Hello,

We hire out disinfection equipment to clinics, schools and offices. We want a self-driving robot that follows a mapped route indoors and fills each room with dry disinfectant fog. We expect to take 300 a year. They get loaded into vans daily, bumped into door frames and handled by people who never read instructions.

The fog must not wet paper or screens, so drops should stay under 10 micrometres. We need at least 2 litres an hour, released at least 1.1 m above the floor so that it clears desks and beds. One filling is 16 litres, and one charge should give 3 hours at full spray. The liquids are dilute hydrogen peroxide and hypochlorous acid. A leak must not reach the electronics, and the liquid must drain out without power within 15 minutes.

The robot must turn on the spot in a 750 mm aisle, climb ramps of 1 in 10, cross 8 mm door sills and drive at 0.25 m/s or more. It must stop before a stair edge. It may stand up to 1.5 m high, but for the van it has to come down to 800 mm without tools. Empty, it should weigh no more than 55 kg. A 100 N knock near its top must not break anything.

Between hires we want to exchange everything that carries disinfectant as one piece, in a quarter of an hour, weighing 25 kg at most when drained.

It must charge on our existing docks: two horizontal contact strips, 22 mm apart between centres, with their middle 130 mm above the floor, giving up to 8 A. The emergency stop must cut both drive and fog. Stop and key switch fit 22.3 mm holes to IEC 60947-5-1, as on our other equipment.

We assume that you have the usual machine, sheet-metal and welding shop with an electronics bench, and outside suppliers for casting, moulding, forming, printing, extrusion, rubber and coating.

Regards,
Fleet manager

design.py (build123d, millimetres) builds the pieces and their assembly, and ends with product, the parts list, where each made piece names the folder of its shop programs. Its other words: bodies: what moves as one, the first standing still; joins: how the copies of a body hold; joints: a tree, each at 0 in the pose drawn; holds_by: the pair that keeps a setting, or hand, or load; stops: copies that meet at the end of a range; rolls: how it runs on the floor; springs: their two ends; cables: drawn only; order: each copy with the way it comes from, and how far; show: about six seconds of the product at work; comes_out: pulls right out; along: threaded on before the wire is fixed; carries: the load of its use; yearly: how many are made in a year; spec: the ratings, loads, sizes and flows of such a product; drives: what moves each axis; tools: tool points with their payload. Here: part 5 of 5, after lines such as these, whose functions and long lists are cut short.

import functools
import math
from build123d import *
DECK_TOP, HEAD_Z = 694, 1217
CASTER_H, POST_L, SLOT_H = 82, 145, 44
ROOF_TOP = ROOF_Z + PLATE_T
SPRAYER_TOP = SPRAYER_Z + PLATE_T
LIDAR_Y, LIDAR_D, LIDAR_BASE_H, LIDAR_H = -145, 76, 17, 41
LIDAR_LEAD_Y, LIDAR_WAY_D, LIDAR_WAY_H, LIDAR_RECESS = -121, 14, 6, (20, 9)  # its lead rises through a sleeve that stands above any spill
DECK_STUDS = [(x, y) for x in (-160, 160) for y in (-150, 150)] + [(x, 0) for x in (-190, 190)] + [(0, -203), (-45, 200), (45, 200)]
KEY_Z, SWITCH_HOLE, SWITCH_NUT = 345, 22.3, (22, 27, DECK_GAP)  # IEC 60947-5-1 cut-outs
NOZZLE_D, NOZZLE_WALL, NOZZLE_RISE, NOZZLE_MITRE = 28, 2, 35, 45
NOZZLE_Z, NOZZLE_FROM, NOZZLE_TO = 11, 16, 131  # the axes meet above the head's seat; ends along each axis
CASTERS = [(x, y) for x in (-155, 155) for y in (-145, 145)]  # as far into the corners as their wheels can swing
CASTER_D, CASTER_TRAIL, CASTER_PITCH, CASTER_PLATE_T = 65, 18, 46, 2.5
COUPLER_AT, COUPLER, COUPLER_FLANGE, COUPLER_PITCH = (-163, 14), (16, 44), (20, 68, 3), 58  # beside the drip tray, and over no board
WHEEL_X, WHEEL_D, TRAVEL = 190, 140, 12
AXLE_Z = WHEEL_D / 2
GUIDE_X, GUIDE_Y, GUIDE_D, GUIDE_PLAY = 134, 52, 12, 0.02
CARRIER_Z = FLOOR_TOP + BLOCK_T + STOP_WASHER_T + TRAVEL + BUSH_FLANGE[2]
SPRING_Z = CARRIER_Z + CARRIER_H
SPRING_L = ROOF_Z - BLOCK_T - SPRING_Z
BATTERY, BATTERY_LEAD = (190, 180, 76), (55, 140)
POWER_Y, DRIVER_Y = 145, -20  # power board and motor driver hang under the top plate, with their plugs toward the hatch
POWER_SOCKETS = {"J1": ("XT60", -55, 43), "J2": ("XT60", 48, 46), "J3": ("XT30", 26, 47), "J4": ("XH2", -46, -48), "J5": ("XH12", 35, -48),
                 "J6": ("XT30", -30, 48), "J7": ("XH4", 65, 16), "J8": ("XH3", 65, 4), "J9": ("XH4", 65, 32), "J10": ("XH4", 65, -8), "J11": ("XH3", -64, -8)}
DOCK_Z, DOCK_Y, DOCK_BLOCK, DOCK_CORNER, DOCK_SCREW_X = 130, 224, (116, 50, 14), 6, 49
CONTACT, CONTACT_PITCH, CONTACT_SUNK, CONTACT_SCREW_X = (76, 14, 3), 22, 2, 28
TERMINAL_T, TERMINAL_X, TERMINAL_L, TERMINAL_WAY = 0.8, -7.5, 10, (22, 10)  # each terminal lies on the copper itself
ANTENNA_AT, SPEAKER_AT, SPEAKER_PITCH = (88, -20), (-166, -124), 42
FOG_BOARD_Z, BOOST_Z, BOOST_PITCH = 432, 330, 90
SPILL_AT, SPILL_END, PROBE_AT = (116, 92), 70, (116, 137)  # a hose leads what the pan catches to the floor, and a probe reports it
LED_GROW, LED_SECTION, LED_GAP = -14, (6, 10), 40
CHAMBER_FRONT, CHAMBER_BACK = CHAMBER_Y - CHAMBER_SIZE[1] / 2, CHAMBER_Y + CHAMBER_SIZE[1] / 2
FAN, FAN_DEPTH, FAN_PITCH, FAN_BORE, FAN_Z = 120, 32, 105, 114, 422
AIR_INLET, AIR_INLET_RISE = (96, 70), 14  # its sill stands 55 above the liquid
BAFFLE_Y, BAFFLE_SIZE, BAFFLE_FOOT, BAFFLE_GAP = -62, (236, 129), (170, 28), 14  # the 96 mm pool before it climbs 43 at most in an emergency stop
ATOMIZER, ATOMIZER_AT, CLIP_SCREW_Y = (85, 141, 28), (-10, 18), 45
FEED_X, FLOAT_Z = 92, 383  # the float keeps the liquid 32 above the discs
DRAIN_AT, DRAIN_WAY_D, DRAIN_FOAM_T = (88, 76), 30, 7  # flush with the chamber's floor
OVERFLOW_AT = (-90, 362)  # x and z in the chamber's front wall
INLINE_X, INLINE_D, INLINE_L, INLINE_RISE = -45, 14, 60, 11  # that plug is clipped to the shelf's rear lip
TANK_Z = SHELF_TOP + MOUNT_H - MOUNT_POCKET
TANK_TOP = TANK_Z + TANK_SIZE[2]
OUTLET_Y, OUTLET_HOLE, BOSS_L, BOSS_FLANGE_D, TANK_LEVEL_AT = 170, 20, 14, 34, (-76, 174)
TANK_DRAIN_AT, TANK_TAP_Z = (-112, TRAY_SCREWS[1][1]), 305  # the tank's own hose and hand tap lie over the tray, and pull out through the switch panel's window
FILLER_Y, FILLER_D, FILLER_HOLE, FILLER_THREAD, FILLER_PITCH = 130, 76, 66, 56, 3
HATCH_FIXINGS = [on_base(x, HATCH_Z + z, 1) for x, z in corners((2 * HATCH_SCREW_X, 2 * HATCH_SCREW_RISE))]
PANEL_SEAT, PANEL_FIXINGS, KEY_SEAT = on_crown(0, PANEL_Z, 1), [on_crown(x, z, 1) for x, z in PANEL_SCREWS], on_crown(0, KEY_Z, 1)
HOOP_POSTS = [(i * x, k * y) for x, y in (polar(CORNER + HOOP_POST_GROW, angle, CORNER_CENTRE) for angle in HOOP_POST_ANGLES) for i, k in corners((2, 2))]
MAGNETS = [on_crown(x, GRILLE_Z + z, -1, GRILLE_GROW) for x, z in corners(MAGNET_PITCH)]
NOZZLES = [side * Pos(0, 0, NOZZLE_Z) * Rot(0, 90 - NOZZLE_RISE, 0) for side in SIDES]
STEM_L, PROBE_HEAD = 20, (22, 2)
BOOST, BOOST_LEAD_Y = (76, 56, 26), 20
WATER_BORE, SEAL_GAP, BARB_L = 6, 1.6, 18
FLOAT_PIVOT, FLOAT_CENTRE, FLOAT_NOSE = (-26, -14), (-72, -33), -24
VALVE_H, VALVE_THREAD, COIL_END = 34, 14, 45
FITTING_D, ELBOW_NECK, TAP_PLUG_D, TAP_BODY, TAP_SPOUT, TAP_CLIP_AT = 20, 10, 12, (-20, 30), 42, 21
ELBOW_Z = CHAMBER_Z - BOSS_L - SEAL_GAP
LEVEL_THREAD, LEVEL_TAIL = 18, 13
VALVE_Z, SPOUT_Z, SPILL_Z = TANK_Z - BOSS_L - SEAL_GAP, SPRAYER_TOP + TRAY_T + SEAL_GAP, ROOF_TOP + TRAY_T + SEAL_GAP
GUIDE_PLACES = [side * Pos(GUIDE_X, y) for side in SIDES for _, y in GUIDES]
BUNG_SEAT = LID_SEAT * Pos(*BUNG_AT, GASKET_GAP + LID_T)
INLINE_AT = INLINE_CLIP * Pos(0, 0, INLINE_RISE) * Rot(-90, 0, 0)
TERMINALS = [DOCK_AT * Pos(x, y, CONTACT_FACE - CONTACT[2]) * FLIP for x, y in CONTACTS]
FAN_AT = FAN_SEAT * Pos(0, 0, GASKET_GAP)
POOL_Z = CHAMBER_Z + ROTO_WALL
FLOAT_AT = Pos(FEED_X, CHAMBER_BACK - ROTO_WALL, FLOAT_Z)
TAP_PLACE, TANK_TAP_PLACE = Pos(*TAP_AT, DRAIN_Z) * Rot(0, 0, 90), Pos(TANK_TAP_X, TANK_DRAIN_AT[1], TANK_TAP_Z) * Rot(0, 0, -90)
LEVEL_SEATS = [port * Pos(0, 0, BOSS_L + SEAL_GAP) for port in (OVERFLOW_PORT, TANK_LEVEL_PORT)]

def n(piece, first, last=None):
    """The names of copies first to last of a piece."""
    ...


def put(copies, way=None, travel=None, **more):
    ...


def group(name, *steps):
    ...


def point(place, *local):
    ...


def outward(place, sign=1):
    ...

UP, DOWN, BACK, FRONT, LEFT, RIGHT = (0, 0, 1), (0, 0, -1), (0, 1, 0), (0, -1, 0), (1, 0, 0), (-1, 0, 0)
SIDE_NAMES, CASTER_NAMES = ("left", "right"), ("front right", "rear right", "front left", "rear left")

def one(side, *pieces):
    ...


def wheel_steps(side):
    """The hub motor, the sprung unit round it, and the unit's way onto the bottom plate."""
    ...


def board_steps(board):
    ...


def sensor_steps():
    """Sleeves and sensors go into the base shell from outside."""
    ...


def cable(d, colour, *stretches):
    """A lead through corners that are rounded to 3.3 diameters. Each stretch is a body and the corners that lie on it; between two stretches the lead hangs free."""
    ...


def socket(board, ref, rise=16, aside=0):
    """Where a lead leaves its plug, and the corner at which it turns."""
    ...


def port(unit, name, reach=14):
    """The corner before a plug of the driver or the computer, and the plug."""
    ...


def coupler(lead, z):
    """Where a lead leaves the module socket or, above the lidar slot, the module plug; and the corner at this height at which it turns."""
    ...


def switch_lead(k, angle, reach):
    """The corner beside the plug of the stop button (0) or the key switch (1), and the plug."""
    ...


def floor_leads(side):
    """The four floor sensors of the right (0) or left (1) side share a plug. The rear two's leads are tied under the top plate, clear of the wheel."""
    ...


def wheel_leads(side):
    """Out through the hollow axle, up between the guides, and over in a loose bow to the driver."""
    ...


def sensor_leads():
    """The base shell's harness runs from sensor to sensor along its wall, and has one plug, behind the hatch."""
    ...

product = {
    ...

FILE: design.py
    "joints": [
        *[joint for name, k in zip(SIDE_NAMES, (1, -1)) for joint in (
            {"name": f"{name} suspension", "type": "slide", "on": "frame", "moves": f"{name} carrier", "at": [k * GUIDE_X, GUIDE_Y, CARRIER_Z], "axis": UP, "range": [-TRAVEL, TRAVEL]},
            {"name": f"{name} wheel", "type": "hinge", "on": f"{name} carrier", "moves": f"{name} wheel", "at": [k * WHEEL_X, 0, AXLE_Z], "axis": LEFT})],
        *[joint for name, (x, y) in zip(CASTER_NAMES, CASTERS) for joint in (
            {"name": f"{name} swivel", "type": "hinge", "on": "frame", "moves": f"{name} fork", "at": [x, y, CASTER_H - 10], "axis": UP},
            {"name": f"{name} caster", "type": "hinge", "on": f"{name} fork", "moves": f"{name} wheel", "at": [x, y + CASTER_TRAIL, CASTER_D / 2], "axis": LEFT})],
        {"name": "lidar", "type": "hinge", "on": "frame", "moves": "lidar head", "at": [0, LIDAR_Y, ROOF_TOP + LIDAR_BASE_H], "axis": UP},
        {"name": "fan", "type": "hinge", "on": "frame", "moves": "impeller", "at": point(FAN_AT, 0, 0, 10), "axis": FRONT},
        {"name": "float", "type": "hinge", "on": "frame", "moves": "float", "at": point(FLOAT_AT, 0, *FLOAT_PIVOT), "axis": LEFT, "range": [0, 20], "holds_by": "load"},
        {"name": "drain", "type": "hinge", "on": "frame", "moves": "tap lever", "at": point(TAP_PLACE, 0, 0, 0), "axis": DOWN, "range": [0, 90], "holds_by": ["Tap lever-1", "Drain tap-1"]},
        {"name": "tank drain", "type": "hinge", "on": "frame", "moves": "tank tap lever", "at": point(TANK_TAP_PLACE, 0, 0, 0), "axis": DOWN, "range": [0, 90], "holds_by": ["Tap lever-2", "Drain tap-2"]},
        {"name": "filler", "type": "screw", "on": "frame", "moves": "filler cap", "at": [0, FILLER_Y, DECK_TOP], "axis": UP, "pitch": FILLER_PITCH, "range": [0, 360 * 6], "comes_out": True},
    ],
    "stops": [
        *[{"joint": f"{name} suspension", "at": end, "between": [f"Guide bush-{4 * side + bush}", f"{piece}-{2 * side + 1}"]}
          for side, name in enumerate(SIDE_NAMES) for end, bush, piece in ((-TRAVEL, 1, "Stop washer"), (TRAVEL, 2, "Buffer"))],
        {"joint": "float", "at": 0, "between": ["Float-1", "Float valve-1"]},
        *[{"joint": joint, "at": end, "between": one(k, "Tap lever", "Drain tap")} for k, joint in enumerate(("drain", "tank drain")) for end in (0, 90)],
    ],
    "springs": [{"copy": f"Spring-{k + 1}", "from": [f"{SIDE_NAMES[k // 2]} carrier", point(place, 0, 0, SPRING_Z)], "to": ["frame", point(place, 0, 0, SPRING_Z + SPRING_L)]} for k, place in enumerate(GUIDE_PLACES)],
    "drives": [
        *[{"joint": f"{name} wheel", "by": one(side, "Motor stator", "Motor rotor"), "rated": 5, "peak": 12, "speed": 720} for side, name in enumerate(SIDE_NAMES)],
        {"joint": "lidar", "by": ["Lidar base-1", "Lidar head-1"], "rated": 0.01, "peak": 0.02, "speed": 3600},
        {"joint": "fan", "by": ["Fan frame-1", "Fan impeller-1"], "rated": 0.015, "peak": 0.03, "speed": 18000},
    ],
    "rolls": {"along": FRONT, "wheels": [*[[f"{name} wheel", f"Tyre-{k}"] for k, name in enumerate(SIDE_NAMES, 1)], *[[f"{name} caster", f"Caster wheel-{k}"] for k, name in enumerate(CASTER_NAMES, 1)]]},
    # The working fill is 16 litres; brim-full the tank takes 19.4, and the chamber keeps 3.1 more
    "tools": [{"on": "Tank-1", "at": [0, 0, (TANK_Z + TANK_TOP) / 2], "payload_kg": 22.5}],
    "carries": [{"on": ["Tank-1"], "newtons": 190}, {"on": ["Fog chamber-1"], "newtons": 31}],
    # Rails. All leave the power board, behind the pack's own 30 A fuse and the board's 20 A fuse.
    #   Battery   25.9 V, 16 A, 23 A for a second: pack to J1, 2.5 mm2, XT60. The key switch (J8) works logic relay K1 and feeds both stop loops.
    #   Drive     25.9 V, 9 A, 15 A peak: through stop relays K2 and K5 in series to J2 and the motor driver, 1.5 mm2, XT60. Both break 30 A at 30 V DC; K2 carries both rails, 21.5 A at most.
    #             K5 closes once 22 ohms have charged the driver. The control board switches that resistor in for half a second, behind a 0.2 A resettable fuse.
    #   Fog       25.9 V, 6.5 A: through stop relays K2 and K3 in series and a 10 A fuse to J3, the module connector and the fog board, 1.5 mm2, XT30.
    #   12 V      2 A: step-down converter to J4 and the computer.
    #   5 V       1.5 A: step-down converter to J5 and the control board, which feeds the floor sensors, to J9 and the base shell's sensors, and to J11 and the leak probe.
    #   36 V      3.4 A: boost converter, switched by the fog board, through an in-line plug to the atomizer.
    #   Charge    29.4 V, 8 A: contacts to J6, a 10 A fuse, an ideal diode and relay K4, whose coil the dock feeds. So the contacts are dead off the dock, and a flat or switched-off robot charges.
    # Wheel motors: the driver's two channels, 10 A peak a phase; phase lead and encoder lead pass through each axle. The controller keeps to 0.3 m/s and 1 m/s2 at work, and after reversing to 0.2 m/s until the casters have swung round.
    #   They brake electrically, and without supply the driver shorts their phases. There is no parking brake: the robot is pushed by its body for mapping, and parks on the level.
    # Stop button: one closed contact (J7) holds K2, the other K3 and K5, so either cuts drives and fog while computer and sensors stay on.
    #   The relays stay out until the key is turned to start. The control board reads the loop and the voltage behind K2 and K5, and won't run with a welded contact.
    # Control board: CAN to the driver, serial to the computer, eight floor sensors, and RS485 by way of the power board to six sonars, two dock receivers and the fog board.
    #   A wet leak probe makes it shut the solenoid valve and stop the fog. An SM712 TVS array guards the RS485 pair at J1, and two resistors bias it while no one sends.
    # Module connector: fog rail, fog bus, stop loops, key switch and speaker. Lifting the sprayer off opens the key's loop, and so switches the robot off.
    # Computer: lidar (USB, 5 V), antenna, speaker.
    # Fog board: switches the boost converter, and fan, solenoid valve and light strip, each behind a 1 A fuse and pulsed to a mean of 24 V; reads the tank's and the chamber's level switch.
    "cables": [
        cable(7, "red", *socket("Power", "J1", 25), (BATTERY_LEAD[0], POWER_Y + POWER_SOCKETS["J1"][2], BATTERY_LEAD[1]), (BATTERY_LEAD[0], BATTERY[1] / 2 + 8, BATTERY_LEAD[1])),
        cable(5, "red", *socket("Power", "J2", 17), (-18, 74, 178.4), *port("driver", "power", 33)),
        cable(5, "red", *socket("Power", "J3", 18), (-34, 120, 185.4), (COUPLER_AT[0], 120, 191), *coupler("fog", 191)[::-1]),
        cable(5, "red", *coupler("fog", 335), (-152, 28, 400), *socket("Fog", "J1", 24)[::-1]),
        cable(4, "red", *socket("Power", "J4"), (36, -85, 193.4), (36, -85, 222), *port("computer", "power")),
        cable(5, "grey", *socket("Power", "J5", 21), (-35, 30, 188.4), (22, -45, 188.4), (22, -85, 188.4), (22, -85, 222), (22, -183.6, 222), *socket("Control", "J1", 18)[::-1]),
        *[cable(3, colour, *socket("Power", "J6", 20, aside), (TERMINAL_X, POWER_Y + POWER_SOCKETS["J6"][2], z), point(terminal, TERMINAL_X, 0, TERMINAL_L))
          for colour, aside, terminal, z in (("red", 2.5, TERMINALS[0], DOCK_Z + CONTACT_PITCH / 2), ("black", -2.5, TERMINALS[1], DOCK_Z - CONTACT_PITCH / 2))],
        *[cable(d, colour, *socket("Power", ref, rise), (COUPLER_AT[0], POWER_Y + POWER_SOCKETS[ref][2], z), *coupler(lead, z)[::-1])
          for d, colour, ref, rise, lead, z in ((4, "yellow", "J7", 17, "stop", 199), (4, "black", "J8", 17, "key", 205), (4, "blue", "J10", 17, "bus", 211))],
        # The two switches' leads have slack, so that deck and panel come off far enough to unplug them
        cable(4, "yellow", *coupler("stop", 324), (-146, 60, 324), (-146, 178, 324), (-146, 178, 498), (-24, 211, 498), *switch_lead(0, 150, 19)),
        cable(4, "black", *coupler("key", 312), (-141, 70, 312), (-141, 172, 312), (-70, 172, 330), (-60, 140, KEY_Z), *switch_lead(1, 0, 26)),
        cable(4, "blue", *coupler("bus", 335), (-146, 42, 395), *socket("Fog", "J2", 36)[::-1]),
        cable(4, "blue", *socket("Control", "J2"), (-30, -181.6, 222), *port("computer", "serial")),
        cable(4, "blue", *socket("Control", "J3"), (-10, -181.6, 222), (-10, -85, 222), (-10, -85, 181), (0, 57, 181), *port("driver", "CAN", 16)),
        *floor_leads(0), *floor_leads(1),
        cable(3, "grey", *socket("Power", "J11", 14), (*PROBE_AT, 195.4), (*PROBE_AT, SPILL_Z - STEM_L)),
        *sensor_leads(),
        cable(4, "black", (0, LIDAR_LEAD_Y, ROOF_TOP + LIDAR_RECESS[1]), *port("computer", "lidar")),
        cable(3, "black", (*ANTENNA_AT, ROOF_TOP + SEAL_GAP - STEM_L), (*ANTENNA_AT, 200), (ANTENNA_AT[0], -90, 220), *port("computer", "antenna", 12)),
        cable(3, "black", *port("computer", "speaker", 11)[::-1], (COUPLER_AT[0], -85, 214), *coupler("speaker", 214)[::-1]),
        cable(3, "black", *coupler("speaker", 320), (*SPEAKER_AT, 320), (*SPEAKER_AT, SPRAYER_TOP + 24)),
        *wheel_leads(0), *wheel_leads(1),
        cable(4, "red", *socket("Fog", "J3"), (-160, 10, 378), (-190, -BOOST_LEAD_Y, 378), (-190, -BOOST_LEAD_Y, BOOST_Z + BOOST[1] / 2)),
        cable(5, "black", (-186, BOOST_LEAD_Y, BOOST_Z + BOOST[1] / 2), (-186, BOOST_LEAD_Y, 376), (-186, 90, 388), *[point(INLINE_AT, 0, 0, -INLINE_L / 2 - more) for more in (80, 0)]),
        # The atomizer comes out with its own lead, plug and bung
        cable(5, "black", *[point(INLINE_AT, 0, 0, INLINE_L / 2 + more) for more in (0, 20)], point(BUNG_SEAT, 45, 0, 24), point(BUNG_SEAT, 0, 0, 24), point(BUNG_SEAT, 0, 0, -32),
              (-92, 80, 400), (-92, 20, 380), (-92, 20, 305), (-92, 60, 305), (ATOMIZER_AT[0] - ATOMIZER[0] / 2, 60, 305)),
        cable(3, "black", *socket("Fog", "J4", 13), (-169, -120, 458), (-140, -183, FAN_Z), (0.5 - FAN / 2, -183, FAN_Z)),
        cable(3, "black", *socket("Fog", "J5", 43), (-139, 20, 474), (-139, 124, 474), (-105, 124, 479), (160, 124, 479), (160, OUTLET_Y, VALVE_Z - VALVE_H / 2), (FEED_X + COIL_END, OUTLET_Y, VALVE_Z - VALVE_H / 2)),
        cable(3, "white", *socket("Fog", "J6", 11), (-172, -32, 298), (-172, 140, 298), (-100, 190, 302), (5, 194, 306), (5, 208.8, 285), (-LED_GAP / 2, 208.8, 285)),
        cable(3, "grey", *socket("Fog", "J7", 13), (-169, 132, 440), (-135, TANK_LEVEL_AT[1], 452), *[point(LEVEL_SEATS[1], 0, 0, LEVEL_TAIL + more) for more in (25, 0)]),
        cable(3, "grey", *socket("Fog", "J8", 18), (-164, -150, 406), (-130, -204, OVERFLOW_AT[1]), *[point(LEVEL_SEATS[0], 0, 0, LEVEL_TAIL + more) for more in (11, 0)]),
    ],
    "order": [
        # Chassis
        put("Bottom plate-1"), put(n("Caster nut", 1, 16), UP, 10), put(n("Drawer nut", 1, 2), DOWN, 10), put(n("Drawer pin", 1, 2), UP, 15),
        *[put(one(k, "Caster plate", "Caster fork", "Caster wheel"), DOWN, 30) for k in range(4)], put(n("Caster screw", 1, 16), DOWN, 70),
        put(n("Chassis post", 1, 6), UP, 20), put(n("Post screw", 1, 6), DOWN, 70),
        *wheel_steps(0), *wheel_steps(1), put(n("Block screw", 1, 4), DOWN, 70),
        put(n("Floor sensor", 1, 8), UP, 30), put(n("Sensor nut", 1, 8), UP, 40), put(n("Sensor nut", 9, 16), DOWN, 30),
        board_steps("Control board"),
        group("front electronics", put("Board bracket-1"), put(n("Bracket nut", 1, 2), UP, 10), put(n("Unit nut", 5, 8), FRONT, 10), put(n("Standoff", 6, 9), BACK, 20),
              put("Computer-1", BACK, 30), put(n("Unit screw", 5, 8), BACK, 50), put("@Control board", FRONT, 20), put(n("Board screw", 6, 9), FRONT, 35)),
        board_steps("Power board"),
        group("top plate", put("Top plate-1"), put(n("Shell nut", 1, 6) + n("Lidar nut", 1, 4) + n("Coupler nut", 1, 2), DOWN, 10), put(n("Unit nut", 1, 4) + n("Standoff", 1, 5) + ["Cable grommet-1"], UP, 20),
              put([*n("Slot post", 1, 4), "Catch pan-1", "Module socket-1"], UP, 20), put(n("Post screw", 13, 16), DOWN, 20), put(n("Coupler screw", 1, 2), UP, 45),
              put([*n("Stem seal", 1, 2), "Outlet seal-4"], UP, 20), put(["Antenna-1", "Leak probe-1", "Tray outlet-2"], UP, 50), put([*n("Sensor nut", 17, 18), "Outlet nut-2"], DOWN, 35),
              put("Spill hose-1", DOWN, 30), put("Hose clamp-5", in_place="opened"),
              put(["Motor driver-1", "@Power board"], DOWN, 20), put(n("Unit screw", 1, 4) + n("Board screw", 1, 5), DOWN, 45)),
        put("@top plate", UP, 170), put(n("Post screw", 7, 12) + n("Block screw", 5, 8), UP, 80),
        # Computer and control board slide in from the front, and the lidar goes in through the liner; they come out the same ways
        put("@front electronics", FRONT, 140), put(n("Bracket screw", 1, 2), DOWN, 70),
        group("base shell", put("Base shell-1"), put("Edge trim-1", DOWN, 15), *[put(one(k, "Hatch nut"), outward(place), 25) for k, place in enumerate(HATCH_FIXINGS)], *sensor_steps()),
        put("@base shell", UP, 280), put("Slot liner-1", UP, 60), put(n("Shell screw", 1, 6), UP, 70),
        put(["Lidar base-1", "Lidar head-1"], UP, 50), put(n("Lidar screw", 1, 4), UP, 50),
        # Battery and charging contacts slide in through the hatch on their drawer
        group("bars", put("Contact block-1"), put(n("Charging contact", 1, 2), BACK, 10), put(n("Contact screw", 1, 4) + n("Terminal screw", 1, 2), BACK, 25),
              put(n("Ring terminal", 1, 2), FRONT, 25), put(n("Contact washer", 1, 6), FRONT, 25), put(n("Contact nut", 1, 6), FRONT, 25)),
        group("strap", put("Battery strap-1"), put("Battery pad-2", DOWN, 90)),
        group("drawer", put("Battery drawer-1"), put(n("Strap stud", 1, 4), DOWN, 15), put(n("Dock nut", 1, 2), FRONT, 30), put("@bars", BACK, 30), put(n("Dock screw", 1, 2), BACK, 30),
              put("Battery pad-1", UP, 90), put("Battery-1", UP, 90), put("@strap", UP, 100), put(n("Strap nut", 1, 4), UP, 100)),
        put("@drawer", BACK, 360), put(n("Thumb screw", 1, 2), path=[[0, 0, 14], [0, 60, 0]]),
        put("Service hatch-1", BACK, 20), *[put(one(k, "Hatch screw"), outward(place), 25) for k, place in enumerate(HATCH_FIXINGS)],
        # The sprayer is built, closed and leak-tested aside
        group("left frame", put("Side frame-1"), put(n("Head nut", 1, 2), path=[[0, 0, -5], [25, 0, 0]])), board_steps("Fog board"),
        group("right frame", put("Side frame-2"), put(n("Head nut", 3, 4), path=[[0, 0, -5], [-25, 0, 0]]), put(n("Boost nut", 1, 2) + n("Standoff", 10, 13), RIGHT, 40),
              put("Boost converter-1", LEFT, 30), put(n("Boost screw", 1, 2), LEFT, 35), put("@Fog board", LEFT, 30), put(n("Board screw", 10, 13), LEFT, 35)),
        group("atomizer", put("Atomizer-1"), put(n("Contact spring", 1, 4) + n("Disc O-ring", 1, 4), UP, 20), put(n("Piezo disc", 1, 4), UP, 15), put(n("Disc ring", 1, 4), UP, 15)),
        group("float valve", put(["Float valve-1", "Float-1"]), put("Valve seal-1", BACK, 45)),
        group("drain tap", put(["Drain tap-1", "Tap lever-1"]), put("Drain hose-1", LEFT, 25)),
        group("hood", put("Hood-1"), put("Riser-1", UP, 15), put("Drop shield-1", DOWN, 10)),
        group("shelf", put("Shelf-1"), put(n("Shelf nut", 1, 2), path=[[-10, 0, 0], [0, 0, -20]]), put(n("Shelf nut", 3, 4), path=[[10, 0, 0], [0, 0, -20]]),
              put(n("Tank mount", 1, 4), UP, 20), put(n("Mount nut", 1, 4), DOWN, 30), put("Plug clip-1", BACK, 10)),
        group("fog unit", put("Fog chamber-1"), put(n("Rivet nut", 1, 8), UP, 20), put(n("Rivet nut", 9, 12), FRONT, 20), put(n("Rivet nut", 13, 18), BACK, 20),
              put("Outlet boss-4", DOWN, 10), put("Outlet boss-5", FRONT, 10), put("Level seal-1", FRONT, 15), put("Level switch-1", FRONT, 35),
              put("Slosh baffle-1", path=[[-12, 29, 0], [0, 0, 215]], turn={"at": [0, BAFFLE_Y + 12, POOL_Z], "axis": UP, "angle": 48}), put("Atomizer clip-1", UP, 215),
              put(n("Sealing washer", 3, 6), DOWN, 20), put(n("Floor screw", 1, 4), DOWN, 35), put(n("Floor nut", 1, 4), UP, 215),
              put("@float valve", path=[[0, -70, 0], [-40, 0, 0], [0, 0, 170]]), put("Valve nut-1", BACK, 65), put("@atomizer", path=[[0, 0, 75], [0, 200, 0]]),
              put("Fan gasket-1", FRONT, 10), put(["Fan frame-1", "Fan impeller-1"], FRONT, 10), put("Fan flange-1", FRONT, 10), put(n("Fan screw", 1, 4), FRONT, 70), put("Duct gasket-1", FRONT, 10),
              put("Lid gasket-1", BACK, 70), put("Chamber lid-1", BACK, 70), put(n("Lid screw", 1, 6), BACK, 70), put("Lead bung-1", BACK, 30),
              put("Hood gasket-1", UP, 10), put("@hood", UP, 75), put("@shelf", UP, 185), put(n("Hood screw", 1, 8), UP, 170), put("Atomizer connector-1", BACK, 30)),
        group("tank tap", put(["Drain tap-2", "Tap lever-2"]), put("Tank hose-1", RIGHT, 25)),
        group("tank", put("Tank-1"), put("Filler neck-1", UP, 10), put(n("Outlet boss", 1, 3), DOWN, 10), put(["Level seal-2", "Outlet seal-1", "Outlet seal-5"], DOWN, 15),
              put(["Level switch-2", "Solenoid valve-1", "Hose tail-1"], DOWN, 35), put("@tank tap", DOWN, 30), put(n("Hose clamp", 6, 7), in_place="opened")),
        group("filter holder", put("Filter holder-1"), *[put(one(k, "Grille magnet"), outward(place), 15) for k, place in enumerate(MAGNETS)], put("Holder tape-1", FRONT, 10)),
        group("bottom frame", put("Bottom frame-1"), put(n("Body standoff", 1, len(HOOP_POSTS)), UP, 20)),
        group("body", put("Body shell-1"), put("Top frame-1", UP, 10), put("@bottom frame", DOWN, 10), put(n("Socket nut", 1, 8), DOWN, 410),
              *[put(one(k, "Panel nut"), path=[[20 * v for v in outward(place, -1)], [0, 0, -200]]) for k, place in enumerate(PANEL_FIXINGS)],
              put("Gauge pane-1", path=[[0, -20, 0], [0, 0, -360]]), put("@filter holder", path=[[0, 40, 0], [0, 0, -220]]), put(n("Deck grommet", 1, len(DECK_STUDS)), UP, 10), put("Deck gasket-1", UP, 10),
              put("Band tape-1", in_place="wound"), put("Light band-1", DOWN, 15)),  # the band is sprung open at its seam and closed onto the tape
        group("switch panel", put("Switch panel-1"), put("Key switch-1", BACK, 50), put("Switch nut-2", FRONT, 50), put("Switch plug-2", FRONT, 15)),
        group("socket", put("Outlet socket-1"), put("Mast pin-1", BACK, 30), put(n("Socket O-ring", 1, 2), UP, 45), put("Socket O-ring-3", DOWN, 20)),
        group("deck", put("Deck-1"), put(n("Deck stud", 1, len(DECK_STUDS)), DOWN, 15), put("Stop button-1", UP, 20), put("Switch nut-1", DOWN, 20), put("Switch plug-1", DOWN, 15)),
        group("filler cap", put("Filler cap-1"), put("Cap O-ring-1", DOWN, 25)),
        group("sprayer", put("Sprayer plate-1"), put(n("Foot nut", 1, 4) + n("Tray nut", 1, 2) + n("Speaker stud", 1, 2), DOWN, 15), put([*n("Coupler nut", 3, 4), "Clip stud-1"], UP, 15),
              put([*n("Post socket", 1, 4), "Module plug-1", "Tap clip-1", "Hose clip-1"], DOWN, 20), put(n("Seat screw", 1, 8), UP, 20), put([*n("Coupler screw", 3, 4), "Clip nut-1"], DOWN, 45),
              put(["Light strip-1", "Speaker-1", "Drip tray-1"], UP, 30), put([*n("Sealing washer", 1, 2), "Outlet seal-3", "Drain gasket-1"], UP, 30), put("Tank tap clip-1", UP, 30),
              put(n("Tray screw", 1, 2) + n("Speaker nut", 1, 2), UP, 50), put("Tray outlet-1", UP, 60), put("Outlet nut-1", DOWN, 40),
              put(["@left frame", "@right frame"], UP, 40), put(n("Frame screw", 1, 4), UP, 420), put("@fog unit", UP, 420), put(n("Frame screw", 5, 6), LEFT, 45), put(n("Frame screw", 7, 8), RIGHT, 45),
              put("Outlet seal-2", DOWN, 35), put("Drain elbow-1", DOWN, 50), put("@drain tap", BACK, 160), put(n("Hose clamp", 3, 4), in_place="opened"),
              put("@tank", UP, 400), put("Feed hose-1", in_place="threaded"), put(n("Hose clamp", 1, 2), in_place="opened"),  # the feed hose is bent and pushed onto its two tails
              put("@body", UP, 430), put(n("Frame screw", 9, 12), UP, 20), put(n("Body screw", 1, len(HOOP_POSTS)), DOWN, 50), put("Neck gasket-1", UP, 15), put("Air filter-1", FRONT, 30), put("Grille-1", FRONT, 20),
              put("@switch panel", BACK, 80), *[put(one(k, "Panel screw"), outward(place), 30) for k, place in enumerate(PANEL_FIXINGS)],
              put("@socket", UP, 70), put(n("Socket screw", 1, 8), UP, 40), put("@deck", UP, 45), put("@filler cap", UP, 60)),
        # It is lowered on the dowels, which mates its connector, and locked through the lidar slot
        put("@sprayer", UP, 60), put(n("Set screw", 1, 2), RIGHT, 100), put(n("Set screw", 3, 4), LEFT, 100),
        group("mast", put("Mast-1"), put("Mast ring-1", DOWN, 65)), put("@mast", UP, 70), put("Collar-1", UP, 540),
        group("head", put("Head cap-1"), *[put(one(k, "Nozzle"), outward(place), 70) for k, place in enumerate(NOZZLES)], put("Head O-ring-1", DOWN, 20)), put("@head", UP, 40),
        put("Thumb screw-3", BACK, 25),
    ],
    "show": [
        {"light": True, "move": {"lidar": 720}, "seconds": 0.8},
        {"light": True, "move": {"roll": 440, "lidar": 2160, "fan": 2880, "float": 12}, "seconds": 2.2, "steady": True},
        {"light": True, "move": {"roll": 528, "lidar": 2520, "fan": 3600, "left suspension": 10, "right suspension": 10}, "seconds": 0.5, "steady": True},
        {"light": True, "move": {"roll": 616, "lidar": 2880, "fan": 4320, "left suspension": 0, "right suspension": 0}, "seconds": 0.5, "steady": True},
        {"light": True, "move": {"roll": 792, "lidar": 3240, "fan": 5760, "float": 0}, "seconds": 1, "steady": True},
        {"light": True, "move": {"roll": 616, "lidar": 3960, "fan": 7200, **{f"{name} swivel": 180 for name in CASTER_NAMES}}, "seconds": 1},
    ],
    "spec": {
        "grams": 45500,
        "size": [498, 476, 1305], "volts": 25.9, "watts": 190, "run_hours": 3,
        "loads": [{"on": "Head cap-1", "newtons": 100, "way": BACK}],  # a knock on the head; a steady 80 N there heels the filled robot sideways onto its skirt
        "flows": [
            {"of": "water", "bar": 0.03, "in": [FEED_X, OUTLET_Y, TANK_Z], "out": point(FLOAT_AT, 0, FLOAT_NOSE - 16, 5), "open": {"float": 20}, "shut": {"float": 0}, "bore": 3},
            {"of": "water", "bar": 0.01, "in": [*DRAIN_AT, ELBOW_Z + VALVE_THREAD / 2], "out": point(TAP_PLACE, 0, TAP_SPOUT - 3, 0), "open": {"drain": 90}, "shut": {"drain": 0}, "bore": 5},
            {"of": "water", "bar": 0.03, "in": [*TANK_DRAIN_AT, TANK_Z], "out": point(TANK_TAP_PLACE, 0, TAP_SPOUT - 3, 0), "open": {"tank drain": 90}, "shut": {"tank drain": 0}, "bore": 5},
            {"of": "air", "bar": 0.001, "in": [0, CHAMBER_FRONT + 2, FAN_Z + AIR_INLET_RISE + 20], "out": point(Pos(0, 0, HEAD_Z) * NOZZLES[0], 0, 0, NOZZLE_TO - NOZZLE_D / 2), "bore": 20},
        ],
    },
}
